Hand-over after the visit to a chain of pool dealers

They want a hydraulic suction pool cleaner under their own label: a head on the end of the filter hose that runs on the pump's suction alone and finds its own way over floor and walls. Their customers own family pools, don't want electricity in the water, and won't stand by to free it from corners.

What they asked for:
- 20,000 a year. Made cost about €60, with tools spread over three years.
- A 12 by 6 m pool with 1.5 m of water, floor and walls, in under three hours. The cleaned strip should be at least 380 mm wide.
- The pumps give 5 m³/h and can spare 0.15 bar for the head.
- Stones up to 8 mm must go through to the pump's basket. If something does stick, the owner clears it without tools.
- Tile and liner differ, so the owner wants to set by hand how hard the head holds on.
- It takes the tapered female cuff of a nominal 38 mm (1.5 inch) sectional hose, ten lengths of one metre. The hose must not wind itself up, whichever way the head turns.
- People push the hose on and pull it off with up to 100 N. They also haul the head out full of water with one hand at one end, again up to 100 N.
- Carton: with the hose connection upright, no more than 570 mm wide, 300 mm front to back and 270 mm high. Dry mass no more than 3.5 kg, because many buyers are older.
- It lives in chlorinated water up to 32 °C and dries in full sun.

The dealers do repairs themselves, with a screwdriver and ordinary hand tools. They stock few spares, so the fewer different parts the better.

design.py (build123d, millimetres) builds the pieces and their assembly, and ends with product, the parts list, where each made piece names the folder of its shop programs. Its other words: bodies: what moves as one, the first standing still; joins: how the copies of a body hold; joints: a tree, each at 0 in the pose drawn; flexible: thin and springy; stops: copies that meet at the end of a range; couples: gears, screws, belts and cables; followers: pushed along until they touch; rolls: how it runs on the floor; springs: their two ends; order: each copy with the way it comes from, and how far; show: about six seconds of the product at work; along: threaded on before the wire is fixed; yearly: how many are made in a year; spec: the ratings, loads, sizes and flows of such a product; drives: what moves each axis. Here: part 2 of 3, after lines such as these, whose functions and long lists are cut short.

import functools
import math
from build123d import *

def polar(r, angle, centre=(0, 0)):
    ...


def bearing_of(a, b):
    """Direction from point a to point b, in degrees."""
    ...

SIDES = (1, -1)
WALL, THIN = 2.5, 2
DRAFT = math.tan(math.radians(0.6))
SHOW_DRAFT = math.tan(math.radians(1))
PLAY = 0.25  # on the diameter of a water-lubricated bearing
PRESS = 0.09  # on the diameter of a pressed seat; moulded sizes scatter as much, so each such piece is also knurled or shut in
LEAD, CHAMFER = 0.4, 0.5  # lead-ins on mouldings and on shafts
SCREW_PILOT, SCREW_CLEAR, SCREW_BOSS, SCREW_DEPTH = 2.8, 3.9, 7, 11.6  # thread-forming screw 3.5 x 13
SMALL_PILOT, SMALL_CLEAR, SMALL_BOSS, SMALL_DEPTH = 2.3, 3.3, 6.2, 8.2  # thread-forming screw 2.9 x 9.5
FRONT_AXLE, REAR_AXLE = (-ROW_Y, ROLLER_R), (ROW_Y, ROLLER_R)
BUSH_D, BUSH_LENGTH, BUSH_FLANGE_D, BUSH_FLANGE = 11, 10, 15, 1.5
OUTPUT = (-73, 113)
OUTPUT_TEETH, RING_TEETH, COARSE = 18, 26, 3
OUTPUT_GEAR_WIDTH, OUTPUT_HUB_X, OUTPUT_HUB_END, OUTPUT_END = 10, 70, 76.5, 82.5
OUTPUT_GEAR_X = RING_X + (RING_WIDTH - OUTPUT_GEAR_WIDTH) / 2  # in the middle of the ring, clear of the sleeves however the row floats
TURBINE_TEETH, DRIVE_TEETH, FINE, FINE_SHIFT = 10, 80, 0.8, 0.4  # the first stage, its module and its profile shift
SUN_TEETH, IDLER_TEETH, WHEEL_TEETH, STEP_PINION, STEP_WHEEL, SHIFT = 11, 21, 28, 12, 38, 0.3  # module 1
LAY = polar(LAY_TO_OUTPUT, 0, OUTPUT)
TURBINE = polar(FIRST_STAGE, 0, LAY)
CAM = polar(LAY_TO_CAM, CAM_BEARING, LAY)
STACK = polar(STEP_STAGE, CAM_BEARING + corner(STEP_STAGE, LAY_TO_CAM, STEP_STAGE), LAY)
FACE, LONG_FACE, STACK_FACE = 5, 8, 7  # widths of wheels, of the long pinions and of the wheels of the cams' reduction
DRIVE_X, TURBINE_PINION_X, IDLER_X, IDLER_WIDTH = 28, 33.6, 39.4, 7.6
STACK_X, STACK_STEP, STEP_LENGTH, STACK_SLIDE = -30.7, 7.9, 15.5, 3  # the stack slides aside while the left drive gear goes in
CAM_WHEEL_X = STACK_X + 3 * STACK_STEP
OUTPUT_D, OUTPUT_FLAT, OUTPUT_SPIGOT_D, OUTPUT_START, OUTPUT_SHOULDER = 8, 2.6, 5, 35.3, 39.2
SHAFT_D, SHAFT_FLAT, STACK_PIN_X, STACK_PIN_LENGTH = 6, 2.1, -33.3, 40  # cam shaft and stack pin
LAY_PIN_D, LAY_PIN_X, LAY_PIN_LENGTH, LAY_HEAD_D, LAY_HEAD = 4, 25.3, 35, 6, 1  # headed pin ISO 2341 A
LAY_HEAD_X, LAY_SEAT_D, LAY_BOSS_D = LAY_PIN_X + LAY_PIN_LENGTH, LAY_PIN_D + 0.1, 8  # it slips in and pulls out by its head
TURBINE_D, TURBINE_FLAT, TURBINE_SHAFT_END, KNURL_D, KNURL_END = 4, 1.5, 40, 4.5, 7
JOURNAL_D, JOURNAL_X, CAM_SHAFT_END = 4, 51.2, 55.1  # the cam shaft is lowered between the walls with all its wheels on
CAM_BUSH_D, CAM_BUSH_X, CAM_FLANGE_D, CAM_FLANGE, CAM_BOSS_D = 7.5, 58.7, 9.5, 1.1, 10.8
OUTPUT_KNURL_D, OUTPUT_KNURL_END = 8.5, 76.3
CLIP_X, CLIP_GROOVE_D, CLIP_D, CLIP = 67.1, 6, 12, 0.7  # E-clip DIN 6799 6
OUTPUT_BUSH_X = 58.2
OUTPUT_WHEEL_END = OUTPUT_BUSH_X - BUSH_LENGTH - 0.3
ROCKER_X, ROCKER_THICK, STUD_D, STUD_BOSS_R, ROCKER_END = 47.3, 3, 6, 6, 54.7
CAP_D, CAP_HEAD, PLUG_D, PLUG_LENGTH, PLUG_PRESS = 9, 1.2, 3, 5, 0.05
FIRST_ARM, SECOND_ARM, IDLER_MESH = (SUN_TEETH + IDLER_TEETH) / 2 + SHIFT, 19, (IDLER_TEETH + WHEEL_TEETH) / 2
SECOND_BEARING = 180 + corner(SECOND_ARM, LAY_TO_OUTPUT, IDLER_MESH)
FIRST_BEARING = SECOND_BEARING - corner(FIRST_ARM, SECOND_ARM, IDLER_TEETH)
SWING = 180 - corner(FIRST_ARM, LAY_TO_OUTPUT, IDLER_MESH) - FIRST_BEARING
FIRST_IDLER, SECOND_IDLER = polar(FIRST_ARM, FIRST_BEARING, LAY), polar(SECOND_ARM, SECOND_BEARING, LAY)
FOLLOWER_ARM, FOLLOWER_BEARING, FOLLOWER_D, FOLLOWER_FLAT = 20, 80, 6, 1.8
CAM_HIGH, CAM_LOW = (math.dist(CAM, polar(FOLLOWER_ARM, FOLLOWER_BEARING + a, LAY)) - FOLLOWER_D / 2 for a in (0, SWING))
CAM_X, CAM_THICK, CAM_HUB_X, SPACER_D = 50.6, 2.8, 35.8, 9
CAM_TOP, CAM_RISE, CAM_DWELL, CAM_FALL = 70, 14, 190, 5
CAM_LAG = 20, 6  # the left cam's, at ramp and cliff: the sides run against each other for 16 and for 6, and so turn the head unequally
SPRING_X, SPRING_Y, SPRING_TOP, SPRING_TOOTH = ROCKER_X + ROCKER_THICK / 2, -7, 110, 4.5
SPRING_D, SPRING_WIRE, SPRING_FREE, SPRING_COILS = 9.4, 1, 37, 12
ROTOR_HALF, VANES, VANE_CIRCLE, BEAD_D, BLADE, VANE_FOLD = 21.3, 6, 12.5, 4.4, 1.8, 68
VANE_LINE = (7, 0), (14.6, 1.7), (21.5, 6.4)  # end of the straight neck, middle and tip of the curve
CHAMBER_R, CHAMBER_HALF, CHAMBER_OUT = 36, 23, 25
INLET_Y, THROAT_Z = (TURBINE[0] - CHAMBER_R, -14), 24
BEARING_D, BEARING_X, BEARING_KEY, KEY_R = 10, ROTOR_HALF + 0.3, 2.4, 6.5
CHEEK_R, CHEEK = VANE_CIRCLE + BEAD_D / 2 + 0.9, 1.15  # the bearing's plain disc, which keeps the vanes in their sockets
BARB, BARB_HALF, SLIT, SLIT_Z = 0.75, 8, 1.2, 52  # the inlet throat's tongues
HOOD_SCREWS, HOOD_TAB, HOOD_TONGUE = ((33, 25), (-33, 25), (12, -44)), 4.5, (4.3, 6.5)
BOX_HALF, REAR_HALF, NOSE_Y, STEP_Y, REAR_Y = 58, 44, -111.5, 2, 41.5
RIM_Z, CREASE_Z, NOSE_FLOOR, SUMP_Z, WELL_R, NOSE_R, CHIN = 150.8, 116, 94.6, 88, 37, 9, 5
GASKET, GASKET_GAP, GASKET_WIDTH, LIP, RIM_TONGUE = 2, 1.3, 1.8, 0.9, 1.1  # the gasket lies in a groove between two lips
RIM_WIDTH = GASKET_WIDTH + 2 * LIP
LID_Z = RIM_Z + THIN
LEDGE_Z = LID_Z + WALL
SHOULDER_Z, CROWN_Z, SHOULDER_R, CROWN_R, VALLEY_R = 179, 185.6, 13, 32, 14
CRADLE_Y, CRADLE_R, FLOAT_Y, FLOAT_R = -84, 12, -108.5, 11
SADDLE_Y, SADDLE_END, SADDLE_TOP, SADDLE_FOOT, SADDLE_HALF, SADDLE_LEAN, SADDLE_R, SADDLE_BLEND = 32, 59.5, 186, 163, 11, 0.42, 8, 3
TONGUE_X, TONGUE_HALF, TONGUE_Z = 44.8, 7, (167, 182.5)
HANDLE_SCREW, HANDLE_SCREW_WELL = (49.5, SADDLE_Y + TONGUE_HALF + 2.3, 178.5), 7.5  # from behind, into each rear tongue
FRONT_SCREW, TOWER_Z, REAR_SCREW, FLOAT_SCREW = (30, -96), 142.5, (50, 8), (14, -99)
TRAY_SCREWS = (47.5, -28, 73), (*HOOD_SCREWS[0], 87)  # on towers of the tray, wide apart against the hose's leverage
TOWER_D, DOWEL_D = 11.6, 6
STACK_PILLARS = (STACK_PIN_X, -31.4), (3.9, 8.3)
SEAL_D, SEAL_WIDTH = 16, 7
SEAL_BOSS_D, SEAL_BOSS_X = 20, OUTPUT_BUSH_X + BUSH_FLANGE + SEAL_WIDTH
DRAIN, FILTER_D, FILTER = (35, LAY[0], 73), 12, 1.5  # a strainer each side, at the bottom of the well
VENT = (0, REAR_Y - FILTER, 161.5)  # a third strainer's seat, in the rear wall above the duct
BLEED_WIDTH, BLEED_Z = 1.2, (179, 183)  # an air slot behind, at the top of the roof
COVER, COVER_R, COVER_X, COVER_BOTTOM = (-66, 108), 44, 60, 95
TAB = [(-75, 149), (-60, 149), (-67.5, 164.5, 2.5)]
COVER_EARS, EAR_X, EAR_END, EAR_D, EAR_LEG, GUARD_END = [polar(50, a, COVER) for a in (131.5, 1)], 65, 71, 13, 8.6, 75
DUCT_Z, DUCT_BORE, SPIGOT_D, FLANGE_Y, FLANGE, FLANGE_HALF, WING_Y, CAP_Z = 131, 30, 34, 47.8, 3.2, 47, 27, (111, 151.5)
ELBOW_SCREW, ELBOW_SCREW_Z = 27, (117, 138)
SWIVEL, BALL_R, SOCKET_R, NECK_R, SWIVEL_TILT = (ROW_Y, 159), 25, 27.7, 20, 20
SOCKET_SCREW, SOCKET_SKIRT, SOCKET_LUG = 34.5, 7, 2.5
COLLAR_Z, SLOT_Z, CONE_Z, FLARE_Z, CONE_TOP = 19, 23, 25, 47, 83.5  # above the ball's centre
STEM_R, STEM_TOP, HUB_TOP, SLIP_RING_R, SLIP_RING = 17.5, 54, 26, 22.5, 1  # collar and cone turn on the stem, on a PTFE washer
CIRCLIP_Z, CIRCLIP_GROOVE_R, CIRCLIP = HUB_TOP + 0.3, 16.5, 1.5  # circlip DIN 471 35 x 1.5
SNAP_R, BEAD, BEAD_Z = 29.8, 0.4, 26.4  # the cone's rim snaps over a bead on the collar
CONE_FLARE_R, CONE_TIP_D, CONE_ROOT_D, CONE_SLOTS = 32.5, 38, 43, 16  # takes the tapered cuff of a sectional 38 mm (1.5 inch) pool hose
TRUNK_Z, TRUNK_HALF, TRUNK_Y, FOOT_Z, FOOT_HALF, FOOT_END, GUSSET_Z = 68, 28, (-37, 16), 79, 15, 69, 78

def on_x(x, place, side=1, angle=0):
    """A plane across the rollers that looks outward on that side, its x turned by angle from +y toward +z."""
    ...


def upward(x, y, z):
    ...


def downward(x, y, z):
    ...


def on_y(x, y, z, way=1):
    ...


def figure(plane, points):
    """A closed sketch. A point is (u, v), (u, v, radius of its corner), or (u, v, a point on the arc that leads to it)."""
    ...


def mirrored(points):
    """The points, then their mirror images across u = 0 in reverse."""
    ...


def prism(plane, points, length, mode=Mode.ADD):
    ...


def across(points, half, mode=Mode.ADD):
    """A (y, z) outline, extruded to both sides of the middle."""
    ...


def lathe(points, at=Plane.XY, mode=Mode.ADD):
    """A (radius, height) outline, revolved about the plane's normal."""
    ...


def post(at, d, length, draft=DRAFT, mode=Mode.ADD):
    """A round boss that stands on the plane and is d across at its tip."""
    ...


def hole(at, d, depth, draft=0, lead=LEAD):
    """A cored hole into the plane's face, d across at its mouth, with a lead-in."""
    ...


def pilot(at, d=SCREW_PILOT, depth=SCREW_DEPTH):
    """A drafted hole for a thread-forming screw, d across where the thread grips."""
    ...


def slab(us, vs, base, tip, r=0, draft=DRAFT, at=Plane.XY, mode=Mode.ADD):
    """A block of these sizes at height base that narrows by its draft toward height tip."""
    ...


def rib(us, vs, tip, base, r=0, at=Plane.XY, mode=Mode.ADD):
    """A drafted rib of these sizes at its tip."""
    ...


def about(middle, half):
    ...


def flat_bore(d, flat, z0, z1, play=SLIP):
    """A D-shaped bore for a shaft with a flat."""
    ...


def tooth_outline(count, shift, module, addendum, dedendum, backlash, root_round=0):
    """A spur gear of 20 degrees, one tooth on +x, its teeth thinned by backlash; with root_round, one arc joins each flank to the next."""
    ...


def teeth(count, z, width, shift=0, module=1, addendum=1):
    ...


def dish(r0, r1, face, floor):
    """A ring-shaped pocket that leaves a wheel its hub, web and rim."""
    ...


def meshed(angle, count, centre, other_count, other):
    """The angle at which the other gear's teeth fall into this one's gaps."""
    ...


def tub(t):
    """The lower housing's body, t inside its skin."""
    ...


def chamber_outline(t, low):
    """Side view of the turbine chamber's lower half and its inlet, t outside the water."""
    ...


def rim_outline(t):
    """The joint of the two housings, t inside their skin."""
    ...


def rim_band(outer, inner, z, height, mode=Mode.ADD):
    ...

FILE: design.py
def make_lower_housing():
    with BuildPart() as part:
        add(tub(0))
        with BuildPart():  # drum and inlet under the floor
            across(chamber_outline(WALL, TRUNK_Z), BOX_HALF)
            slab(about(0, CHAMBER_OUT + 0.5), (-60, 60), 108, TRUNK_Z, mode=Mode.INTERSECT)
        add(tub(WALL), mode=Mode.SUBTRACT)
        with BuildPart():  # walls of the turbine chamber
            rib(about(0, CHAMBER_OUT), (INLET_Y[0] - THIN, REAR_Y), TURBINE[1], 70)
            for side in SIDES:  # lugs for the lay pins
                rib((side * (CHAMBER_OUT - 1), side * (DRIVE_X - 0.3)), about(LAY[0], LAY_BOSS_D / 2), TURBINE[1], 70)
            add(tub(1), mode=Mode.INTERSECT)
        with BuildPart(mode=Mode.SUBTRACT):
            across(chamber_outline(0, TRUNK_Z), BOX_HALF)
            slab(about(0, CHAMBER_HALF), (-60, 60), TURBINE[1], TRUNK_Z, mode=Mode.INTERSECT)
        slab(about(0, CHAMBER_HALF - 0.2), (INLET_Y[0] + 0.2, INLET_Y[1]), TRUNK_Z, TRUNK_Z + 5, 0, 0, mode=Mode.SUBTRACT)
        slab(about(0, BARB_HALF + 0.5), (INLET_Y[0] - BARB, INLET_Y[1] + BARB + 0.2), TRUNK_Z, TRUNK_Z + 2.8, 0, 0, mode=Mode.SUBTRACT)
        hole(on_x(CHAMBER_OUT + 3, TURBINE), BEARING_D, 2 * CHAMBER_OUT + 6, 0, 0)
        # Pillars and bosses on the floor
        with BuildPart():
            for x, y in HOOD_SCREWS:
                rib(about(x, SCREW_BOSS / 2), about(y, SCREW_BOSS / 2), TURBINE[1], 70, SCREW_BOSS / 2 - 0.3)
            for xs in STACK_PILLARS:
                rib(xs, about(STACK[0], 6), STACK[1] + SHAFT_D / 2, 70)
            for side in SIDES:
                rib((side * (OUTPUT_START + 0.2), side * (OUTPUT_SHOULDER - 0.4)), (OUTPUT[0] - 5.2, OUTPUT[0] + 4.3), OUTPUT[1] + 5.5, 90)
                stop = polar(SECOND_ARM, SECOND_BEARING + SWING, LAY)
                rib((side * (ROCKER_X + 0.7), side * BOX_HALF), about(stop[0], 1.5), stop[1] - STUD_BOSS_R, 70)  # the rocker's stop
                rib(about(side * SPRING_X, 0.9), (SPRING_Y - SPRING_D / 2 - 0.5, SPRING_Y), SUMP_Z + WALL, 70)  # the spring's seat
                post(upward(side * FRONT_SCREW[0], FRONT_SCREW[1], 90), TOWER_D, TOWER_Z + 1 - 90)
            add(tub(1), mode=Mode.INTERSECT)
        for x, y in HOOD_SCREWS:
            pilot(upward(x, y, TURBINE[1]))
        post(upward(*HOOD_SCREWS[2], 75), 3.8, TURBINE[1] - SCREW_DEPTH - THIN - 75, mode=Mode.SUBTRACT)
        y, z, r = *STACK, SHAFT_D / 2 + 0.05
        prism(Plane.YZ.offset(STACK_PIN_X - 0.5),
              [(y - r - LEAD, z + r), (y - r, z + 1.5), (y - r, z), (y + r, z, (y, z - r)), (y + r, z + 1.5), (y + r + LEAD, z + r)],
              STACK_PIN_LENGTH + 0.6, Mode.SUBTRACT)
        for side in SIDES:
            x, y = side * FRONT_SCREW[0], FRONT_SCREW[1]
            post(upward(x, y, 90), TOWER_D - 2 * THIN, TOWER_Z - WALL - 90, mode=Mode.SUBTRACT)
            hole(upward(x, y, TOWER_Z + 1), SCREW_BOSS + 0.3, 1, 0, 0.3)
            hole(upward(x, y, TOWER_Z), SCREW_CLEAR, WALL, 0, 0)
            for (x, y, foot), floor in zip(TRAY_SCREWS, (LAY[1] - WELL_R + 2, SUMP_Z + 9)):
                post(downward(side * x, y, floor), SCREW_BOSS, floor - foot)
                post(upward(side * x, y, floor), SCREW_BOSS - 0.6, foot + SCREW_DEPTH + THIN - floor)
                pilot(downward(side * x, y, foot))
            # A post guides the spring; under the floor it stands on the tray's foot, and its end is a dowel in it
            x, top = side * SPRING_X, SPRING_TOP - SPRING_TOOTH
            lathe([(0, FOOT_Z - THIN), (DOWEL_D / 2 - LEAD, FOOT_Z - THIN), (DOWEL_D / 2, FOOT_Z - THIN + LEAD), (DOWEL_D / 2, FOOT_Z),
                   (4, FOOT_Z), (4.1, SUMP_Z + 1), (3.2, SUMP_Z + 1), (3, top), (0, top)], upward(x, SPRING_Y, 0))
            hole(upward(x, SPRING_Y, top), 3, top - SUMP_Z - WALL, DRAFT, 0)
            hole(downward(x, SPRING_Y, FOOT_Z - THIN), 3.4, SUMP_Z - FOOT_Z + THIN, DRAFT, 0)
            # The gearbox floods and drains through a strainer at its lowest point
            x, y, foot = DRAIN
            post(downward(side * x, y, LAY[1] - WELL_R + 2), FILTER_D + 3, LAY[1] - WELL_R + 2 - foot, SHOW_DRAFT)
            hole(downward(side * x, y, foot), FILTER_D + 0.1, FILTER, 0, 0.2)
            hole(downward(side * x, y, foot), FILTER_D - 2, 6.5, SHOW_DRAFT, 0)
            # Seats of the shafts
            rib((side * LAY_PIN_X, side * (DRIVE_X - 0.3)), about(LAY[0], LAY_BOSS_D / 2), LAY[1] + LAY_BOSS_D / 2, LAY[1])
            for place, d, end in ((OUTPUT, SEAL_BOSS_D, SEAL_BOSS_X), (LAY, LAY_BOSS_D, LAY_HEAD_X), (CAM, CAM_BOSS_D, CAM_BUSH_X)):
                post(on_x(BOX_HALF - 1.5, place, side), d, end - BOX_HALF + 1.5, SHOW_DRAFT)
            hole(on_x(SEAL_BOSS_X, OUTPUT, side), SEAL_D, SEAL_BOSS_X - OUTPUT_BUSH_X)
            hole(on_x(OUTPUT_BUSH_X, OUTPUT, side), BUSH_D, 5)
            hole(on_x(OUTPUT_SHOULDER - 0.3, OUTPUT, side), OUTPUT_SPIGOT_D + PLAY, 5)
            hole(on_x(LAY_HEAD_X, LAY, side), LAY_SEAT_D, 6)
            hole(on_x(DRIVE_X - 0.2, LAY, side), LAY_SEAT_D, DRIVE_X - 0.2 - CHAMBER_OUT, 0, 0)
            hole(on_x(CAM_BUSH_X, CAM, side), CAM_BUSH_D + 0.1, 5)
            for place in COVER_EARS:
                post(on_x(BOX_HALF - 1.8, place, side), 10, EAR_X - BOX_HALF + 1.8, SHOW_DRAFT)
                pilot(on_x(EAR_X, place, side), SMALL_PILOT, SMALL_DEPTH)
            # Ears for the upper housing, bosses for the outlet elbow
            x, y = side * REAR_SCREW[0], REAR_SCREW[1]
            prism(Plane.XY.offset(RIM_Z - WALL),
                  [(side * (REAR_HALF - 1), STEP_Y - 1), (x + side * 5, STEP_Y - 1), (x + side * 5, y + 5, 4),
                   (side * (REAR_HALF - 1), y + 5)], WALL)
            hole(upward(x, y, RIM_Z), SCREW_CLEAR, WALL)
            for z in ELBOW_SCREW_Z:
                post(on_y(side * ELBOW_SCREW, REAR_Y - 1, z), SMALL_BOSS, FLANGE_Y - REAR_Y + 1, SHOW_DRAFT)
                pilot(on_y(side * ELBOW_SCREW, FLANGE_Y, z), SMALL_PILOT, SMALL_DEPTH - 1)
        rim_band(LIP + 0.25, WALL - 0.05, RIM_Z, RIM_TONGUE)  # enters the lid's groove, and ties the walls to it
        post(on_y(0, REAR_Y - 1.5, DUCT_Z), SPIGOT_D + 5, 1.6, 0)  # face for the O-ring
        hole(on_y(0, REAR_Y + 0.1, DUCT_Z), SPIGOT_D + 0.3, 3.6, 0, 0)
    return part.part


def make_gasket():
    """Closed-cell EPDM sponge in the lid's groove, squeezed by a third when the lips seat."""
    with BuildPart() as part:
        rim_band(LIP, LIP + GASKET_WIDTH, 0, GASKET)
    return part.part


def lobes(t, low):
    """The three-lobed section of roof and float, t inside the roof's skin."""
    shoulder = (BOX_HALF - SHOULDER_R - SHOW_DRAFT * (SHOULDER_Z - SHOULDER_R - RIM_Z), SHOULDER_Z - SHOULDER_R)
    lean = math.degrees(math.acos(1 - (CROWN_Z - SHOULDER_Z) / (CROWN_R + VALLEY_R)))
    crown = (0, CROWN_Z - CROWN_R)
    valley = polar(CROWN_R + VALLEY_R, 90 - lean, crown)
    a, b, c = (polar(SHOULDER_R - t, angle, shoulder) for angle in (1, 45, 90))
    d, e, f = (polar(VALLEY_R + t, angle, valley) for angle in (-90, -90 - lean / 2, -90 - lean))
    foot = (a[0] + SHOW_DRAFT * (a[1] - low), low)
    a2, b2, c2, d2, e2, f2, foot2 = ((-x, z) for x, z in (a, b, c, d, e, f, foot))
    return [foot, a, (*c, b), d, (*f, e), (*f2, (0, CROWN_Z - t)), (*d2, e2), c2, (*a2, b2), foot2]


def cradle(t):
    """Side view of the float's bed on the nose, t inside the upper housing's skin."""
    return [(-130, LEDGE_Z - t), (CRADLE_Y + t, LEDGE_Z - t, CRADLE_R + t), (CRADLE_Y + t + 1.5, 200), (-130, 200)]


def saddle(y, t):
    top, half = SADDLE_TOP - t, SADDLE_HALF - t * (math.hypot(1, SADDLE_LEAN) - SADDLE_LEAN)
    foot = half + SADDLE_LEAN * (top - SADDLE_FOOT)
    return [(y + foot, SADDLE_FOOT), (y + half, top, SADDLE_R - t), (y - half, top, SADDLE_R - t), (y - foot, SADDLE_FOOT)]


@functools.cache
def roof(t):
    """The upper housing's body, t inside its skin."""
    with BuildPart() as part:
        prism(Plane.XZ.offset(-SADDLE_Y), lobes(t, RIM_Z), SADDLE_Y - NOSE_Y - 4 * t)
        across(cradle(t), BOX_HALF + 5, Mode.SUBTRACT)
        for y in (-SADDLE_Y, SADDLE_Y):
            with BuildPart():
                across(saddle(y, t), SADDLE_END + 10)
                if t:
                    slab(about(0, BOX_HALF - t - 0.3), (-80, 80), SADDLE_FOOT, 190, mode=Mode.INTERSECT)
        if not t:  # the saddles blend into the roof, and their ends are rounded
            upper = part.edges().filter_by_position(Axis.Z, SADDLE_FOOT + 1, SADDLE_TOP + 1)
            fillet([edge for edge in upper if edge.is_interior and edge.bounding_box().size.Y < SADDLE_HALF], SADDLE_BLEND)
            slab(about(0, SADDLE_END), (-130, 70), 140, 200, 0, 0, mode=Mode.INTERSECT)
            upper = part.edges().filter_by_position(Axis.Z, SADDLE_FOOT + 1, SADDLE_TOP + 1)
            fillet([edge for edge in upper if abs(edge.center().X) > SADDLE_END - 0.01], 1)
    return part.part


def cone_room():
    """A hollow in the rear saddle that lets the hose cone tilt forward."""
    ends = [figure(Plane.XY.offset(z), mirrored([(14, REAR_Y + 2.4 - t, 20), (36, 56 - t)]))
            for z, t in ((SADDLE_FOOT, 0), (SADDLE_FOOT + 25, 25 * SHOW_DRAFT))]
    return Solid.make_loft([end.outer_wire() for end in ends], ruled=True)


def vents():
    """A narrow slot that lets the air out, and the seat of a strainer that keeps the pump's suction off the walls."""
    bore, r = FILTER_D / 2 - 1, (FILTER_D + 0.1) / 2
    with BuildPart(mode=Mode.PRIVATE) as slot:
        rib(about(0, BLEED_WIDTH / 2), BLEED_Z, RIM_WIDTH + 1 - REAR_Y, -REAR_Y - 4, at=Plane.XZ)
    with BuildPart(mode=Mode.PRIVATE) as seat:
        lathe([(0, -WALL), (bore - WALL * SHOW_DRAFT, -WALL), (bore, 0), (r, 0), (r, FILTER - 0.2), (r + LEAD, FILTER + 0.2),
               (r + LEAD + 0.1, 6), (0, 6)], on_y(*VENT))
    return [slot.part, seat.part]


def make_upper_housing():
    with BuildPart() as under_roof:
        add(roof(1))
        slab(about(0, BOX_HALF - 1.5), (-100, 60), 120, RIM_Z + 0.5, 0, 0)
        slab(about(0, BOX_HALF - 1.5), (20, 48), 150, SADDLE_FOOT + 1, 0, 0)
    with BuildPart() as part:
        add(roof(0))
        fillet(part.edges().filter_by_position(Axis.Y, NOSE_Y - 0.1, NOSE_Y + 0.1).filter_by(lambda edge: edge.length < NOSE_R), NOSE_R)
        brow = (FLOAT_Y + 0.2, LEDGE_Z - 3)
        across([(NOSE_Y - 1, brow[1]), polar(3.3, 180, brow), (*polar(3.3, 90, brow), polar(3.3, 135, brow)), (NOSE_Y - 1, LEDGE_Z + 1)],
               BOX_HALF, Mode.SUBTRACT)
        add(roof(WALL), mode=Mode.SUBTRACT)
        across([(STEP_Y, RIM_Z), (STEP_Y + 0.4, SADDLE_FOOT), (60, SADDLE_FOOT), (60, RIM_Z)], BOX_HALF + 1, Mode.SUBTRACT)
        with BuildPart():  # the narrower rear's walls, and a skirt stout enough for the gasket's groove
            rib(about(0, REAR_HALF), (STEP_Y - WALL, REAR_Y), RIM_Z, 190, 4)
            rib(about(0, BOX_HALF), (NOSE_Y, STEP_Y), RIM_Z, 190)
            slab(about(0, REAR_HALF - RIM_WIDTH), (-20, REAR_Y - RIM_WIDTH), RIM_Z, 190, 1, mode=Mode.SUBTRACT)
            slab(about(0, BOX_HALF - RIM_WIDTH), (NOSE_Y, STEP_Y - RIM_WIDTH), RIM_Z, 190, 1, mode=Mode.SUBTRACT)
            add(under_roof.part, mode=Mode.INTERSECT)
        prism(Plane.XY.offset(RIM_Z), rim_outline(RIM_WIDTH), LID_Z - RIM_Z, Mode.SUBTRACT)
        rim_band(LIP, LIP + GASKET_WIDTH, RIM_Z, RIM_TONGUE + GASKET_GAP, Mode.SUBTRACT)
        with BuildPart():  # what hangs from the roof
            for side in SIDES:
                post(downward(side * REAR_SCREW[0], REAR_SCREW[1], 190), SCREW_BOSS, 190 - RIM_Z)
                for y in (-SADDLE_Y, SADDLE_Y):
                    rib((side * (TONGUE_X - 2.3), side * BOX_HALF), about(y, TONGUE_HALF + 2.3), TONGUE_Z[0] - 2.4, 190)
            # One finger keeps the stack pin's left end in its slot; two with chamfered tips take up the cam gears' end play
            rib((STACK_PIN_X + 0.1, STACK_PIN_X + 1.6), (CRADLE_Y, CAM[0] - SHAFT_D / 2 - 0.8), STACK[1] + SHAFT_D / 2 + 0.1, 190)
            for x, way, ys, tip in ((STACK_X + 2 * STACK_STEP + STEP_LENGTH, 1, (CRADLE_Y, STACK[0] - SHAFT_D / 2 - 0.4), STACK[1] + 1),
                                    (STACK_X + STACK_STEP, -1, about(CAM[0], 5), CAM[1] + SHAFT_D / 2 + 0.4)):
                with BuildPart():
                    rib((x + way * 0.35, x + way * 1.75), ys, tip, 190)
                    prism(Plane.XZ, [(x, tip + 2), (x, tip), (x + way, tip)], 100, Mode.SUBTRACT)
            add(under_roof.part, mode=Mode.INTERSECT)
        add(cone_room(), mode=Mode.SUBTRACT)
        for vent in vents():
            add(vent, mode=Mode.SUBTRACT)
        for side in SIDES:
            for y in (-SADDLE_Y, SADDLE_Y):
                rib(about(y, TONGUE_HALF + 0.15), (TONGUE_Z[0] - 0.15, TONGUE_Z[1] + 0.15), side * (TONGUE_X - 0.3),
                    side * (SADDLE_END + 1), at=Plane.YZ, mode=Mode.SUBTRACT)
            x, y, z = HANDLE_SCREW  # it keeps the tongue in its pocket when the head hangs from that handle
            hole(on_y(side * x, y + SADDLE_HALF, z), HANDLE_SCREW_WELL, SADDLE_HALF, 0, 0)
            hole(on_y(side * x, y, z), SCREW_CLEAR, WALL, 0, 0)
            pilot(downward(side * REAR_SCREW[0], REAR_SCREW[1], RIM_Z), depth=22)
            post(downward(side * FRONT_SCREW[0], FRONT_SCREW[1], LID_Z + 1), SCREW_BOSS, LID_Z + 1 - TOWER_Z)
            pilot(downward(side * FRONT_SCREW[0], FRONT_SCREW[1], TOWER_Z))
            hole(upward(side * FLOAT_SCREW[0], FLOAT_SCREW[1], LEDGE_Z), SCREW_CLEAR, WALL)
    return part.part


@functools.cache
def float_body(t):
    """The float before it is cut to its bed, t inside its skin; its front leans back for draft."""
    front = Plane((0, FLOAT_Y + t - SHOW_DRAFT * LEDGE_Z, 0.9), x_dir=(1, 0, 0), z_dir=(0, -1, SHOW_DRAFT))
    with BuildPart() as part:
        extrude(figure(front, lobes(t - 0.4, LID_Z - 6)), 34, dir=-front.z_dir)
        face = part.faces().sort_by(Axis.Y)[0]
        fillet(face.edges().sort_by(Axis.Z)[1:], FLOAT_R - t)
    return part.part


def make_float():
    with BuildPart() as part:
        add(float_body(0))
        add(float_body(THIN), mode=Mode.SUBTRACT)
        across(cradle(0), BOX_HALF + 5, Mode.INTERSECT)
    return part.part


def make_float_base():
    """Welded into the float."""
    with BuildPart() as part:
        across(cradle(0), BOX_HALF + 5)
        across(cradle(-THIN), BOX_HALF + 5, Mode.SUBTRACT)
        add(float_body(THIN), mode=Mode.INTERSECT)
        for side in SIDES:
            post(upward(side * FLOAT_SCREW[0], FLOAT_SCREW[1], LEDGE_Z + 1), SCREW_BOSS, SCREW_DEPTH + THIN - 1)
            pilot(downward(side * FLOAT_SCREW[0], FLOAT_SCREW[1], LEDGE_Z))
    return part.part


def cover_outline(t):
    r, low = COVER_R - t, COVER_BOTTOM + t
    half = math.sqrt(r * r - (COVER[1] - low) ** 2)
    return [(COVER[0] + half, low), (COVER[0] - half, low, polar(r, 90, COVER))]


def guard(first, last, end):
    """A stretch of the cover's rim that stands out beside the output gear."""
    ends = []
    for x, t in ((COVER_X + THIN, 0), (end, 0.25)):
        outer, inner = ([polar(r, a, COVER) for a in (first + 3 * t, (first + last) / 2, last - 3 * t)]
                        for r in (COVER_R - 0.1 - t, COVER_R - 2.4 + t))
        ends.append(figure(Plane.YZ.offset(x), [outer[0], (*outer[2], outer[1]), inner[2], (*inner[0], inner[1])]))
    loft(ends, ruled=True)


def make_right_gear_cover():
    """Clear; it keeps the output shaft, its seal, the lay pin and the cam bush in, and guards the gear."""
    face = COVER_X + THIN
    with BuildPart() as part:
        loft([figure(Plane.YZ.offset(OUTPUT_BUSH_X), cover_outline(0)), figure(Plane.YZ.offset(face), cover_outline(0.1))], ruled=True)
        prism(Plane.YZ.offset(OUTPUT_BUSH_X), cover_outline(THIN), COVER_X - OUTPUT_BUSH_X, Mode.SUBTRACT)
        prism(Plane.YZ.offset(COVER_X), TAB, THIN)
        guard(143, 184, GUARD_END)
        guard(-16, 9, EAR_END)
        guard(125, 138, EAR_X + THIN)
        for place in COVER_EARS:
            radial = Plane((0, *place), x_dir=(1, 0, 0), z_dir=(0, *polar(1, bearing_of(COVER, place) - 90)))
            prism(radial.offset(-EAR_LEG / 2),
                  [(OUTPUT_BUSH_X, 7.5), (OUTPUT_BUSH_X, 5.7), (EAR_X, 5.6), (EAR_X, 4), (EAR_X + THIN, 4), (EAR_X + THIN, 7.5)], EAR_LEG)
            post(on_x(EAR_X, place), EAR_D, EAR_END - EAR_X, SHOW_DRAFT)
            hole(on_x(EAR_END, place), 8.6, EAR_END - EAR_X - THIN, SHOW_DRAFT)
            hole(on_x(EAR_X + THIN, place), SMALL_CLEAR, THIN, 0, 0)
        post(on_x(face, OUTPUT), SEAL_BOSS_D + 4, OUTPUT_HUB_X - 0.2 - face, SHOW_DRAFT)
        inside = on_x(-COVER_X, OUTPUT, -1)
        hole(inside, SEAL_BOSS_D + 0.6, SEAL_BOSS_X + 0.1 - COVER_X, SHOW_DRAFT)
        hole(inside, CLIP_D + 1.4, CLIP_X + CLIP + 0.3 - COVER_X, 0, 0)
        hole(inside, OUTPUT_KNURL_D + 0.7, OUTPUT_HUB_X - COVER_X, 0, 0)
        hole(on_x(-OUTPUT_BUSH_X, CAM, -1), CAM_BOSS_D + 0.9, COVER_X - OUTPUT_BUSH_X, 0, 0)
        dome = LAY_HEAD_X + LAY_HEAD + 0.2 - COVER_X
        post(on_x(face, LAY), LAY_BOSS_D + 4, dome, SHOW_DRAFT)
        hole(on_x(-COVER_X, LAY, -1), LAY_BOSS_D + 0.6, dome, 0, 0.3)
    return part.part


def make_left_gear_cover():
    with BuildPart() as part:
        add(mirror(make_right_gear_cover(), Plane.YZ, mode=Mode.PRIVATE))
    return part.part


# Turbine


def hood_end(z):
    """The turbine cover's rear edge follows the housing's wall, too close for grit to pass."""
    return REAR_Y - WALL - DRAFT * (RIM_Z - z) - 0.1


def hood_body(t):
    r, (y, z) = CHAMBER_R + THIN - t, TURBINE
    with BuildPart() as part:
        across([polar(r, 180, TURBINE), (y, z + r, polar(r, 135, TURBINE)), (hood_end(z + r - 1) + t, z + r - 1), (hood_end(z) + t, z)],
               CHAMBER_OUT + 1)
        slab(about(0, CHAMBER_OUT - t), (-60, 60), z, z + 50, mode=Mode.INTERSECT)
    return part.part


def make_turbine_cover():
    """Upper half of the chamber, open to the outlet behind; it holds the turbine's bearings and the stack pin's right end down."""
    z, pin_top = TURBINE[1], STACK[1] + SHAFT_D / 2 + 0.1
    with BuildPart() as part:
        add(hood_body(0))
        for x, y in HOOD_SCREWS[:2]:
            slab((x * 0.7, x + math.copysign(HOOD_TAB, x)), about(y, HOOD_TAB), z, z + WALL, 2, 0)
        x, y = HOOD_SCREWS[2]
        slab((HOOD_TONGUE[0] - 2, x + HOOD_TAB), (y - HOOD_TAB, INLET_Y[0] + 0.5), z, z + WALL, 2, 0)
        with BuildPart():
            rib(HOOD_TONGUE, (STACK[0] - 3, INLET_Y[0] + 3), pin_top + 4, z)
            across([(STACK[0] - 5, z), (y - HOOD_TAB, z), (y - HOOD_TAB - 0.3, pin_top), (STACK[0] - 5, pin_top)], CHAMBER_OUT, Mode.SUBTRACT)
        for x, y in HOOD_SCREWS:
            hole(upward(x, y, z + WALL), SCREW_CLEAR, WALL, 0, 0)
        add(hood_body(THIN), mode=Mode.SUBTRACT)
        hole(on_x(CHAMBER_OUT + 3, TURBINE), BEARING_D, 2 * CHAMBER_OUT + 6, 0, 0)
        slab(about(0, CHAMBER_OUT + 1), about(TURBINE[0], BEARING_KEY / 2 + 0.1), z, z + KEY_R + 0.2, 0, 0, mode=Mode.SUBTRACT)
    return part.part


def make_turbine_hub():
    """Six keyhole sockets; the edges of each slot are its vane's stops."""
    taper, bore = DRAFT * ROTOR_HALF, BEAD_D / 2 + 0.15

    def double_cone(r, change, at, mode=Mode.ADD):
        lathe([(0, -ROTOR_HALF), (r + change, -ROTOR_HALF), (r, 0), (r + change, ROTOR_HALF), (0, ROTOR_HALF)], at, mode)

    def slot(z, half):
        back = polar(half, VANE_FOLD + 90)
        return figure(upward(VANE_CIRCLE, 0, z), [(0, -half), (8, -half), polar(8, VANE_FOLD, back), back])

    with BuildPart() as socket:
        double_cone(bore + THIN, -taper, upward(VANE_CIRCLE, 0, 0))
        for way in SIDES:
            slab((3, VANE_CIRCLE), about(0, 1.3), 0, way * ROTOR_HALF)
        double_cone(bore, taper, upward(VANE_CIRCLE, 0, 0), Mode.SUBTRACT)
        loft([slot(-ROTOR_HALF, BLADE / 2 + taper), slot(0, BLADE / 2), slot(ROTOR_HALF, BLADE / 2 + taper)], ruled=True,
             mode=Mode.SUBTRACT)
    with BuildPart() as part:
        double_cone(4.9, -taper, Plane.XY)
        with PolarLocations(0, VANES):
            add(socket.part)
        r = (KNURL_D - PRESS) / 2
        lathe([(0, -ROTOR_HALF), (r + taper, -ROTOR_HALF), (r, -KNURL_END), (r, KNURL_END), (r + taper, ROTOR_HALF),
               (0, ROTOR_HALF)], mode=Mode.SUBTRACT)
    return part.part


def make_vane():
    """A curved blade on a bead; the flow opens it, a stone folds it back."""
    neck, middle, tip = VANE_LINE
    upper, lower = ([polar(way * BLADE / 2, 90 + slope, p) for p, slope in ((neck, 0), (middle, 24), (tip, 45))] for way in SIDES)
    with BuildPart() as part:
        prism(Plane.XY.offset(-ROTOR_HALF), [(0, -BLADE / 2), lower[0], (*lower[2], lower[1]), upper[2], (*upper[0], upper[1]),
                                             (0, BLADE / 2)], 2 * ROTOR_HALF)
        Cylinder(BEAD_D / 2, 2 * ROTOR_HALF)
    return part.part


def make_turbine_bearing():
    """Its disc covers the ends of the vanes' beads, with the key behind it; filtered water is drawn inward through the journal."""
    r, bore, wall = BEARING_D / 2, (TURBINE_D + PLAY) / 2, CHAMBER_OUT + 0.3 - BEARING_X
    length = TURBINE_PINION_X - 0.2 - BEARING_X
    with BuildPart() as part:
        lathe([(bore + LEAD, -0.15), (4, -0.15), (4.2, 0), (CHEEK_R - 0.3, 0), (CHEEK_R, 0.3), (CHEEK_R, CHEEK), (r, CHEEK), (r, wall),
               (bore + THIN, wall + 1), (bore + THIN - 0.1, length), (bore, length), (bore, LEAD - 0.15)])
        slab((r - 1, KEY_R), about(0, BEARING_KEY / 2), CHEEK, wall, 0, 0)
    return part.part


def shaft_flat(flat, z0, z1):
    slab((flat, flat + 5), (-5, 5), z0, z1, 0, 0, mode=Mode.SUBTRACT)


def make_turbine_shaft():
    """Knurled under the hub, with a flat for each pinion; slim, so that its journals take little of the turbine's torque."""
    r, end = TURBINE_D / 2, TURBINE_SHAFT_END
    half = [(0, end), (r - CHAMFER, end), (r, end - CHAMFER), (r, KNURL_END), (KNURL_D / 2, KNURL_END)]
    with BuildPart() as part:
        lathe([*half, *[(u, -v) for u, v in reversed(half)]])
        for way in SIDES:
            shaft_flat(TURBINE_FLAT, way * TURBINE_PINION_X, way * end)
    return part.part


# Gearbox


def make_turbine_pinion():
    """The housing's side wall keeps it on its flat."""
    with BuildPart() as part:
        teeth(TURBINE_TEETH, 0, FACE + 1, FINE_SHIFT, FINE, 0.85)
        flat_bore(TURBINE_D, TURBINE_FLAT, 0, FACE + 1)
    return part.part


def running_bore(d, end, start=0, leads=(LEAD, LEAD)):
    r = (d + PLAY) / 2
    lathe([(0, start), (r + LEAD, start), (r, start + leads[0]), (r, end - leads[1]), (r + LEAD, end), (0, end)], mode=Mode.SUBTRACT)


def make_drive_gear():
    """A pinion for the cams' drive, the wheel that the turbine turns, and the rocker's sun pinion."""
    with BuildPart() as part:
        teeth(DRIVE_TEETH, FACE + 1, FACE, -FINE_SHIFT, FINE)
        dish(7.5, 26.5, FACE + 1, 2 * FACE + 1 - WALL)  # the left one's rim keeps the stack pin in
        teeth(STEP_PINION, 0, FACE + 1, SHIFT)
        teeth(SUN_TEETH, 2 * FACE + 1, LONG_FACE, SHIFT, 1, 0.95)
        running_bore(LAY_PIN_D, 2 * FACE + 1 + LONG_FACE, 0, (1.7, 1.7))
    return part.part


def make_reversing_pinion():
    with BuildPart() as part:
        teeth(IDLER_TEETH, 0, IDLER_WIDTH)
        dish(CAP_D / 2, 7.7, 0, IDLER_WIDTH - WALL)
        hole(downward(0, 0, 0), CAP_D + 1, CAP_HEAD + 0.1, 0, 0)
        running_bore(STUD_D, IDLER_WIDTH, CAP_HEAD + 0.1)
    return part.part


def make_pinion_cap():
    """Pressed into a rocker's stud, and shut in by the drive gear's face; it keeps the pinion on."""
    r, end = (PLUG_D + PLUG_PRESS) / 2, CAP_HEAD + PLUG_LENGTH
    with BuildPart() as part:
        lathe([(0, 0), (CAP_D / 2, 0), (CAP_D / 2, CAP_HEAD), (r, CAP_HEAD), (r, end - LEAD), (r - LEAD, end), (0, end)])
    return part.part


def make_right_rocker():
    """Swings about the lay pin; one pinion in mesh drives one way, both the other way."""
    studs = polar(FIRST_ARM, FIRST_BEARING), polar(SECOND_ARM, SECOND_BEARING)
    follower, (u, v) = polar(FOLLOWER_ARM, FOLLOWER_BEARING), (SPRING_Y - LAY[0], SPRING_TOP - LAY[1])
    nose = CAM_X + CAM_THICK + 0.2 - ROCKER_X
    with BuildPart() as part:
        with BuildSketch():
            Polygon((0, 0), follower, *studs, align=None)
            with Locations((0, 0), *studs):
                Circle(STUD_BOSS_R)
            with Locations(follower):
                Circle(FOLLOWER_D / 2 + 1)
            for a, b in (((0, 0), follower), (studs[0], follower), studs, ((0, 0), studs[1])):
                with Locations(((a[0] + b[0]) / 2, (a[1] + b[1]) / 2)):
                    Rectangle(math.dist(a, b), FOLLOWER_D + 1, bearing_of(a, b))
        extrude(amount=ROCKER_THICK)
        prism(Plane.XY, [(0, v), (u - 2.4, v), (u - 2.2, v - SPRING_TOOTH), (u + 2.2, v - SPRING_TOOTH), (u + 2.4, v), (u + 4.9, v),
                         (u + 4.9, v + 5, 2), (2, 16), (-6, 8)], ROCKER_THICK)
        stud = ROCKER_X - IDLER_X - CAP_HEAD
        for place in studs:
            lathe([(0, 0), (STUD_D / 2, 0), (STUD_D / 2, stud - LEAD), (STUD_D / 2 - LEAD, stud), (0, stud)], downward(*place, 0))
            hole(downward(*place, -stud), PLUG_D, PLUG_LENGTH)
            hole(upward(*place, ROCKER_THICK), PLUG_D + 0.4, ROCKER_THICK + stud - PLUG_LENGTH, SHOW_DRAFT, 0)
        with BuildPart():  # the follower's flat back lets it drop off the cliff at once
            post(upward(*follower, ROCKER_THICK), FOLLOWER_D, nose - ROCKER_THICK, 0)
            slab((FOLLOWER_ARM + FOLLOWER_FLAT, FOLLOWER_ARM + FOLLOWER_D), about(0, FOLLOWER_D), 0, nose, 0, 0,
                 Plane.XY.rotated((0, 0, FOLLOWER_BEARING)), Mode.SUBTRACT)
        hole(upward(*polar(FOLLOWER_ARM - 0.6, FOLLOWER_BEARING), nose), 2, 4.5, SHOW_DRAFT, 0)
        post(upward(0, 0, ROCKER_THICK), LAY_BOSS_D + 0.5, ROCKER_END - ROCKER_X - ROCKER_THICK, SHOW_DRAFT)
        running_bore(LAY_PIN_D, ROCKER_END - ROCKER_X)
    return part.part


def make_left_rocker():
    with BuildPart() as part:
        add(mirror(make_right_rocker(), Plane.XY, mode=Mode.PRIVATE))
    return part.part

def make_spring():
    with BuildPart() as part:
        with BuildSketch():
            Circle(SPRING_D / 2)
            Circle(SPRING_D / 2 - SPRING_WIRE, mode=Mode.SUBTRACT)
        extrude(amount=SPRING_TOP - SUMP_Z - WALL)
    return part.part


def make_output_wheel():
    length = OUTPUT_WHEEL_END - OUTPUT_SHOULDER
    with BuildPart() as part:
        teeth(WHEEL_TEETH, 0, IDLER_WIDTH)
        dish(6.5, 10.3, IDLER_WIDTH, WALL)
        post(upward(0, 0, IDLER_WIDTH), 12.8, length - IDLER_WIDTH, 0)
        flat_bore(OUTPUT_D, OUTPUT_FLAT, 0, length)
    return part.part


def make_output_shaft():
    """A flat for the wheel, a groove for the clip under the cover, and a diamond knurl for the gear."""
    r, spigot, groove, knurl = OUTPUT_D / 2, OUTPUT_SPIGOT_D / 2, CLIP_GROOVE_D / 2, OUTPUT_KNURL_D / 2
    with BuildPart() as part:
        lathe([(0, OUTPUT_START), (spigot - CHAMFER, OUTPUT_START), (spigot, OUTPUT_START + CHAMFER), (spigot, OUTPUT_SHOULDER),
               (r - CHAMFER, OUTPUT_SHOULDER), (r, OUTPUT_SHOULDER + CHAMFER), (r, CLIP_X), (groove, CLIP_X),
               (groove, CLIP_X + CLIP + 0.05),
               (r, CLIP_X + CLIP + 0.05), (r, OUTPUT_HUB_X), (knurl, OUTPUT_HUB_X), (knurl, OUTPUT_KNURL_END), (r, OUTPUT_KNURL_END),
               (r, OUTPUT_END - CHAMFER), (r - CHAMFER, OUTPUT_END), (0, OUTPUT_END)])
        shaft_flat(OUTPUT_FLAT, OUTPUT_SHOULDER, OUTPUT_WHEEL_END)
    return part.part


def make_output_gear():
    """Long, pointed teeth with open gaps that shed dirt."""
    hub, top = OUTPUT_HUB_X - OUTPUT_GEAR_X, OUTPUT_HUB_END - OUTPUT_GEAR_X
    with BuildPart() as part:
        loft([figure(Plane.XY.offset(z), tooth_outline(OUTPUT_TEETH, 0, COARSE, 1.2 - DRAFT * z / COARSE, 1.45 + DRAFT * z / COARSE,
                                                       0.3 + 2.4 * DRAFT * z))
              for z in (0, OUTPUT_GEAR_WIDTH)], ruled=True)
        hole(downward(0, 0, 0), 42, OUTPUT_GEAR_WIDTH - WALL, 2 * SHOW_DRAFT, 0)
        lathe([(0, hub), (6.5, hub), (6.6, OUTPUT_GEAR_WIDTH - 1), (7.2, OUTPUT_GEAR_WIDTH - 1), (6.8, top, 0.8), (0, top)])
        hole(downward(0, 0, hub), OUTPUT_KNURL_D - PRESS, top - hub)
    return part.part


def make_cam_gear():
    """One step of the cams' reduction: two run on the stack pin, one on the cam shaft."""
    with BuildPart() as part:
        teeth(STEP_WHEEL, 0, STACK_FACE, -SHIFT)
        dish(5.3, 15.4, 0, STACK_FACE - WALL)
        post(upward(0, 0, STACK_FACE), 15, STEP_LENGTH - LONG_FACE - STACK_FACE)  # a shoulder keeps the wheels' teeth apart
        teeth(STEP_PINION, STEP_LENGTH - LONG_FACE, LONG_FACE, SHIFT)
        running_bore(SHAFT_D, STEP_LENGTH)
    return part.part


def make_cam_wheel():
    """It stops at the end of its flat, and its sleeve reaches to the right cam, so that all is shut in between the cam bushes."""
    length = CAM_HUB_X - 0.1 - CAM_WHEEL_X
    with BuildPart() as part:
        teeth(STEP_WHEEL, 0, STACK_FACE, -SHIFT)
        dish(5.3, 15.4, 0, STACK_FACE - WALL)
        post(upward(0, 0, STACK_FACE), SPACER_D, length - STACK_FACE, SHOW_DRAFT)
        flat_bore(SHAFT_D, SHAFT_FLAT, 0, 2 * STACK_FACE)
        hole(upward(0, 0, length), SHAFT_D + 0.8, length - 2 * STACK_FACE, DRAFT, 0)
    return part.part


def cam_disc(rise_lag, fall_lag):
    """It turns anticlockwise: a straight ramp, the high dwell for forward, a cliff, and the low dwell for reverse."""
    top, drop, low = CAM_TOP - rise_lag, CAM_TOP - CAM_DWELL - fall_lag, CAM_LOW - 0.2
    middle, hub, waist, recess = (top + drop) / 2, CAM_HUB_X - CAM_X, IDLER_X - CAM_X, JOURNAL_X - CAM_X
    with BuildPart() as part:
        prism(Plane.XY, [polar(CAM_HIGH, drop), (*polar(CAM_HIGH, top), polar(CAM_HIGH, middle)), polar(low, top + CAM_RISE),
                         (*polar(low, drop - CAM_FALL), polar(low, middle + 180))], CAM_THICK)
        lathe([(0, 0), (5.7, 0), (5.5, waist), (SPACER_D / 2 + 0.1, waist), (SPACER_D / 2, hub), (0, hub)])  # it passes the drive gear
        hole(upward(0, 0, CAM_THICK), CAM_BUSH_D + 0.7, CAM_THICK - recess, SHOW_DRAFT, 0)
        flat_bore(SHAFT_D, SHAFT_FLAT, hub, recess)
    return part.part


def make_right_cam():
    with BuildPart() as part:
        add(cam_disc(0, 0))
    return part.part


def make_left_cam():
    with BuildPart() as part:
        add(mirror(cam_disc(*CAM_LAG), Plane.XY, mode=Mode.PRIVATE))
    return part.part


def cam_shaft_flats():
    """(Shoulder, end) of each; the cam gear runs on the round between them."""
    return (CAM_WHEEL_X + 0.2, JOURNAL_X), (-CAM_HUB_X - 0.2, -JOURNAL_X)


def make_cam_shaft():
    r, journal, end = SHAFT_D / 2, JOURNAL_D / 2, CAM_SHAFT_END
    half = [(0, end), (journal - CHAMFER, end), (journal, end - CHAMFER), (journal, JOURNAL_X), (r - CHAMFER, JOURNAL_X),
            (r, JOURNAL_X - CHAMFER)]
    with BuildPart() as part:
        lathe([*half, *[(u, -v) for u, v in reversed(half)]])
        for span in cam_shaft_flats():
            shaft_flat(SHAFT_FLAT, *span)
    return part.part


def make_cam_bush():
    """Pushed through the wall onto the cam shaft's end; the gear cover keeps it in."""
    r, bore, nose, floor = CAM_BUSH_D / 2, (JOURNAL_D + PLAY) / 2, JOURNAL_X + 0.2 - CAM_BUSH_X, CAM_SHAFT_END + 0.5 - CAM_BUSH_X
    with BuildPart() as part:
        lathe([(0, floor), (bore, floor), (bore, nose + LEAD), (bore + LEAD, nose), (r - LEAD, nose), (r, nose + LEAD), (r, 0),
               (CAM_FLANGE_D / 2, 0), (CAM_FLANGE_D / 2, CAM_FLANGE), (bore, CAM_FLANGE), (bore - 0.1, floor + 1.6), (0, floor + 1.6)])
    return part.part


# Outlet and swivel


def sphere_arc(r, first, last):
    """The end of an arc on a sphere about the origin, between two latitudes."""
    return (*polar(r, last), polar(r, (first + last) / 2))


def duct_bore():
    return Solid.make_cone(DUCT_BORE / 2 + 0.2, DUCT_BORE / 2 - 0.3, SWIVEL[0] - REAR_Y + 3, on_y(0, REAR_Y - 3, DUCT_Z))


def make_outlet_elbow():
    """Cap on the housing's rear, duct, and the lower half of the swivel's socket."""
    centre, duct = upward(0, *SWIVEL), on_y(0, 0, DUCT_Z)
    drop, r, face = DUCT_Z - SWIVEL[1], DUCT_BORE / 2, FLANGE_Y + FLANGE

    def cap(x, t):
        back = face + DRAFT * (ELBOW_SCREW - abs(x))
        return figure(Plane.YZ.offset(x), [(WING_Y, CAP_Z[0] + t), (back, CAP_Z[0] + t, 2), (back, CAP_Z[1] - t, 2),
                                           (WING_Y, CAP_Z[1] - t)])

    with BuildPart() as part:
        loft([cap(-FLANGE_HALF, 0.6), cap(0, 0), cap(FLANGE_HALF, 0.6)], ruled=True)
        slab(about(0, FLANGE_HALF - THIN), (100, 160), -WING_Y, -FLANGE_Y, 0, SHOW_DRAFT, Plane.XZ, Mode.SUBTRACT)
        lathe([(0, REAR_Y - 2.3), (SPIGOT_D / 2 - LEAD, REAR_Y - 2.3), (SPIGOT_D / 2, REAR_Y - 1.9), (SPIGOT_D / 2, REAR_Y + 1.7),
               (r + 3.9, REAR_Y + 1.7), (r + 4, FLANGE_Y + 1), (r + 4.7, face), (r + WALL, face + 3), (r + WALL, SWIVEL[0]),
               (0, SWIVEL[0] + r + WALL, polar(r + WALL, 45, (0, SWIVEL[0])))], duct)
        skirt = -math.degrees(math.asin(SOCKET_SKIRT / SOCKET_R))
        lathe([(0, 0), (SOCKET_R, 0), (SOCKET_R, -SOCKET_SKIRT), (r + 1.6, drop + 5.4, polar(SOCKET_R + 0.6, -35)), (r + 0.6, drop),
               (0, drop)], centre)
        for side in SIDES:
            with BuildPart():
                slab(about(SWIVEL[0], SMALL_BOSS / 2 + 0.2), (SWIVEL[1] - SOCKET_SKIRT - SMALL_DEPTH - 1.8, SWIVEL[1] - SOCKET_SKIRT + 1),
                     side * 20, side * (SOCKET_SCREW + 3.2), at=Plane.YZ)
                slab((-50, 50), (60, 110), 130, SWIVEL[1] - SOCKET_SKIRT, 0, 0, mode=Mode.INTERSECT)
            top = SWIVEL[1] - SOCKET_SKIRT
            slab((side * (SOCKET_R + 0.3), side * (SOCKET_SCREW - 3)), about(SWIVEL[0], 1.2), top, top - SMALL_DEPTH, 0, SHOW_DRAFT,
                 mode=Mode.SUBTRACT)
            pilot(upward(side * SOCKET_SCREW, SWIVEL[0], top), SMALL_PILOT, SMALL_DEPTH)
            for z in ELBOW_SCREW_Z:
                hole(on_y(side * ELBOW_SCREW, FLANGE_Y, z, -1), SMALL_CLEAR, 4, 0, 0)
        with BuildPart():  # a web on the duct keeps the rear strainer in its seat
            foot, nose, back = CAP_Z[1] - 3, REAR_Y + 0.3, FLANGE_Y + 1
            rib(about(0, 0.9), (foot, VENT[2] + 0.5), -nose, -back, at=Plane.XZ)
            across([(nose, foot - 1), (nose + 2, foot - 1), (nose + 2, CAP_Z[1]), (nose, VENT[2] - FILTER_D / 2)], THIN, Mode.SUBTRACT)
        add(duct_bore(), mode=Mode.SUBTRACT)
        seat = BALL_R + 0.2
        lathe([(0, 0), (seat, 0), sphere_arc(seat, 0, -54), (r - 0.6, drop),
               (0, drop - r + 0.6, polar(r - 0.6, -45, (0, drop)))], centre, Mode.SUBTRACT)
    return part.part


def make_socket_ring():
    """Upper half of the socket; its mouth limits the tilt."""
    seat, mouth, lug = BALL_R + 0.2, 7.9, SOCKET_LUG - SOCKET_SKIRT
    inner, outer = (math.degrees(math.asin(mouth / r)) for r in (seat, SOCKET_R))
    with BuildPart() as part:
        lathe([(seat, 0), sphere_arc(seat, 0, inner), polar(SOCKET_R, outer), (SOCKET_R + 0.2, 1.8), (SOCKET_R + 2.1, 1),
               (SOCKET_R + 2.3, -SOCKET_SKIRT), (SOCKET_R + 0.3, -SOCKET_SKIRT), (SOCKET_R + 0.15, 0)])
        for side in SIDES:
            slab((side * (SOCKET_R + 1), side * (SOCKET_SCREW + 3.6)), (-5.2, 5.2), -SOCKET_SKIRT, lug, 1, 0)
            cheek = (SOCKET_R + 0.8, lug), (SOCKET_SCREW + 2.4, lug), (SOCKET_R + 0.8, 0.5)
            with BuildPart():  # cheeks beside the screw's head
                for y in (-4.1, 4.1):
                    slab((side * SOCKET_R, side * (SOCKET_SCREW + 3)), about(y, 1), lug, 1, 0, SHOW_DRAFT)
                prism(Plane.XZ.offset(-6), [(side * x, z) for x, z in cheek], 12, Mode.INTERSECT)
            hole(upward(side * SOCKET_SCREW, 0, lug), SMALL_CLEAR, SOCKET_LUG, 0, 0)
    return part.part


def make_swivel_ball():
    """A bell, so that the bore stays open at every tilt; its shoulder carries the washer, and its stem is the cone's journal."""
    bore, room, shoulder, skirt = DUCT_BORE / 2 + 0.2, BALL_R - 3.5, COLLAR_Z - SLIP_RING, polar(BALL_R, -24)
    groove = CIRCLIP_Z + CIRCLIP + 0.1
    with BuildPart() as part:
        lathe([skirt, sphere_arc(BALL_R, -24, math.degrees(math.acos(NECK_R / BALL_R))), (NECK_R, shoulder - 2.1),
               (SLIP_RING_R - 0.2, shoulder - 1.1), (SLIP_RING_R - 0.2, shoulder - 0.15), (STEM_R, shoulder), (STEM_R, CIRCLIP_Z),
               (CIRCLIP_GROOVE_R, CIRCLIP_Z), (CIRCLIP_GROOVE_R, groove), (STEM_R, groove), (STEM_R, STEM_TOP - 1.5),
               (STEM_R - 0.6, STEM_TOP), (bore - 0.4, STEM_TOP), (bore, shoulder + 1), polar(room, 33), sphere_arc(room, 33, 0),
               (room + 0.1, skirt[1])])
    return part.part


def make_swivel_collar():
    """It turns with the cone, between the washer and the circlip."""
    bore, web, rim, top = STEM_R + PLAY / 2, COLLAR_Z + THIN, CONE_FLARE_R - 0.3, BEAD_Z + 1.5
    with BuildPart() as part:
        lathe([(bore + LEAD, COLLAR_Z), (28.4, COLLAR_Z), (28.6, 13), (30.4, 13), (rim, SLOT_Z - 0.5), (rim, SLOT_Z - 0.1), (SNAP_R, SLOT_Z),
               (SNAP_R, BEAD_Z - BEAD), (SNAP_R + BEAD, BEAD_Z), (SNAP_R - 0.2, top), (SNAP_R - 1.6, top), (SNAP_R - 1.7, web),
               (bore + THIN + 0.1, web), (bore + THIN, HUB_TOP), (bore, HUB_TOP), (bore, COLLAR_Z + LEAD)])
    return part.part


def make_hose_cone():
    """Its bore runs on the end of the ball's stem; the slots in its foot take a screwdriver, to lever it off the collar."""
    tip, root, bore, snap, rim = CONE_TIP_D / 2, CONE_ROOT_D / 2, STEM_R + PLAY / 2, SNAP_R + 0.05, CONE_FLARE_R - 0.3
    with BuildPart() as part:
        lathe([(snap + LEAD, SLOT_Z), (rim, SLOT_Z), (rim, CONE_Z), (CONE_FLARE_R, CONE_Z), (CONE_FLARE_R - 0.1, CONE_Z + 3.4),
               (root + 0.4, FLARE_Z, (24.9, 36)), (tip, CONE_TOP, 0.8), (tip - THIN, CONE_TOP), (bore, STEM_TOP), (bore, STEM_TOP - 4),
               (root - 2.4, FLARE_Z - 1), (snap - 1.4, BEAD_Z + 2.4, (22.6, 34.8)), (snap + BEAD, BEAD_Z + 1.2), (snap + BEAD, BEAD_Z),
               (snap, BEAD_Z - BEAD), (snap, CONE_Z)])
        with BuildSketch(Plane.XY.offset(SLOT_Z)):
            with PolarLocations(SNAP_R + 1, CONE_SLOTS):
                Rectangle(5, 5.5)
        extrude(amount=CONE_Z - SLOT_Z, mode=Mode.SUBTRACT)
    return part.part


# Standard parts


def make_screw(d, length):
    """Thread-forming pan head screw with a cross recess, A4 stainless."""
    head, height = 1.89 * d, 0.83 * d
    with BuildPart() as part:
        lathe([(0, -length), (0.1 * d, -length), (d / 2, 0.8 * d - length), (d / 2, 0), (head / 2, 0), (head / 2, 0.55 * height),
               (0.34 * head, height), (0, height)])
        for angle in (0, 90):
            prism(Plane.XZ.rotated((0, 0, angle)).offset(-0.11 * d), mirrored([(0.15 * d, 0.3 * height), (0.5 * d, height)]), 0.22 * d,
                  Mode.SUBTRACT)
    return part.part


def make_pin(d, length):
    with BuildPart() as part:
        Cylinder(d / 2, length, align=(Align.CENTER, Align.CENTER, Align.MIN))
        chamfer(part.edges().filter_by(GeomType.CIRCLE), d / 10)
    return part.part


def make_lay_pin():
    r, head = LAY_PIN_D / 2, LAY_HEAD_D / 2
    with BuildPart() as part:
        lathe([(0, -LAY_PIN_LENGTH), (r - 0.3, -LAY_PIN_LENGTH), (r, CHAMFER - LAY_PIN_LENGTH), (r, 0), (head, 0), (head, LAY_HEAD / 2),
               (head - LAY_HEAD / 2, LAY_HEAD), (0, LAY_HEAD)])
    return part.part


def make_washer(bore, r, thick):
    with BuildPart() as part:
        lathe([(bore, 0), (r, 0), (r, thick), (bore, thick)])
    return part.part


def make_circlip():
    """It thins toward its two lugs."""
    r, width, lug, gap = CIRCLIP_GROOVE_R, 3.9, 5.6, 5
    with BuildPart() as part:
        with BuildSketch():
            with Locations((0, 0.2 * width)):
                Circle(r + 0.8 * width)
            with Locations((0, -r)):
                Rectangle(3 * gap, r)
            Circle(r + lug, mode=Mode.INTERSECT)
            Circle(r, mode=Mode.SUBTRACT)
            with Locations((0, -r)):
                Rectangle(gap, r, mode=Mode.SUBTRACT)
            with PolarLocations(r + 3.1, 2, -105, 30, endpoint=True):
                Circle(1.25, mode=Mode.SUBTRACT)
        extrude(amount=CIRCLIP)
    return part.part


def make_clip():
    """Open toward +x."""
    with BuildPart() as part:
        lathe([(CLIP_GROOVE_D / 2, 0), (CLIP_D / 2, 0), (CLIP_D / 2, CLIP), (CLIP_GROOVE_D / 2, CLIP)])
        prism(Plane.XY, [(0, 2.63), (2.2, 2.63), (CLIP_D / 2, 4.2), (CLIP_D / 2, -4.2), (2.2, -2.63), (0, -2.63)], CLIP, Mode.SUBTRACT)
    return part.part


def make_filter():
    with BuildPart() as part:
        Cylinder(FILTER_D / 2, FILTER, align=(Align.CENTER, Align.CENTER, Align.MIN))
    return part.part


def make_o_ring():
    with BuildPart() as part:
        Torus(SPIGOT_D / 2 + 1, 1)
    return part.part


def make_shaft_seal():
    r, h, w = OUTPUT_D / 2, (SEAL_D - OUTPUT_D) / 2, SEAL_WIDTH
    ring = [(0.93, 0), (1, 0.1), (1, 0.9), (0.93, 1), (0.76, 1), (0.72, 0.95), (0.72, 0.28)]
    lip = [(0.42, 0.28), (0.35, 0.42), (0.5, 0.56), (0.5, 0.88), (0.42, 0.95), (0.32, 0.95), (0, 0.72), (0.29, 0.28), (0.31, 0)]
    with BuildPart() as part:
        lathe([(r + a * h, b * w) for a, b in ring + lip])
    return part.part


# Angles of the gears as drawn, from the belt's teeth back to the turbine and on to the cam
ROLLER_ANGLE = 90
OUTPUT_ANGLE = meshed(ROLLER_ANGLE, RING_TEETH, FRONT_AXLE, OUTPUT_TEETH, OUTPUT)
SECOND_ANGLE = meshed(OUTPUT_ANGLE, WHEEL_TEETH, OUTPUT, IDLER_TEETH, SECOND_IDLER)
FIRST_ANGLE = meshed(SECOND_ANGLE, IDLER_TEETH, SECOND_IDLER, IDLER_TEETH, FIRST_IDLER)
DRIVE_ANGLE = meshed(FIRST_ANGLE, IDLER_TEETH, FIRST_IDLER, SUN_TEETH, LAY)
TURBINE_ANGLE = meshed(DRIVE_ANGLE, DRIVE_TEETH, LAY, TURBINE_TEETH, TURBINE)
STACK_PLACES, STACK_ANGLES = (LAY, STACK, CAM, STACK, CAM), [DRIVE_ANGLE]
for here, there in zip(STACK_PLACES, STACK_PLACES[1:]):
    STACK_ANGLES.append(meshed(STACK_ANGLES[-1], STEP_PINION, here, STEP_WHEEL, there))
CAM_ANGLE = STACK_ANGLES[-1]
VANE_ANGLES = [TURBINE_ANGLE + 360 * k / VANES for k in range(VANES)]
HALF_ROLLERS = [(side, axle) for axle in (FRONT_AXLE, REAR_AXLE) for side in SIDES]


def at_x(x, place, side=1, angle=0):
    return on_x(x, place, side, angle).location


def on_rollers(x=0, flipped=False):
    return [at_x(-x, axle, -side, ROLLER_ANGLE) if flipped else at_x(x, axle, side, ROLLER_ANGLE) for side, axle in HALF_ROLLERS]
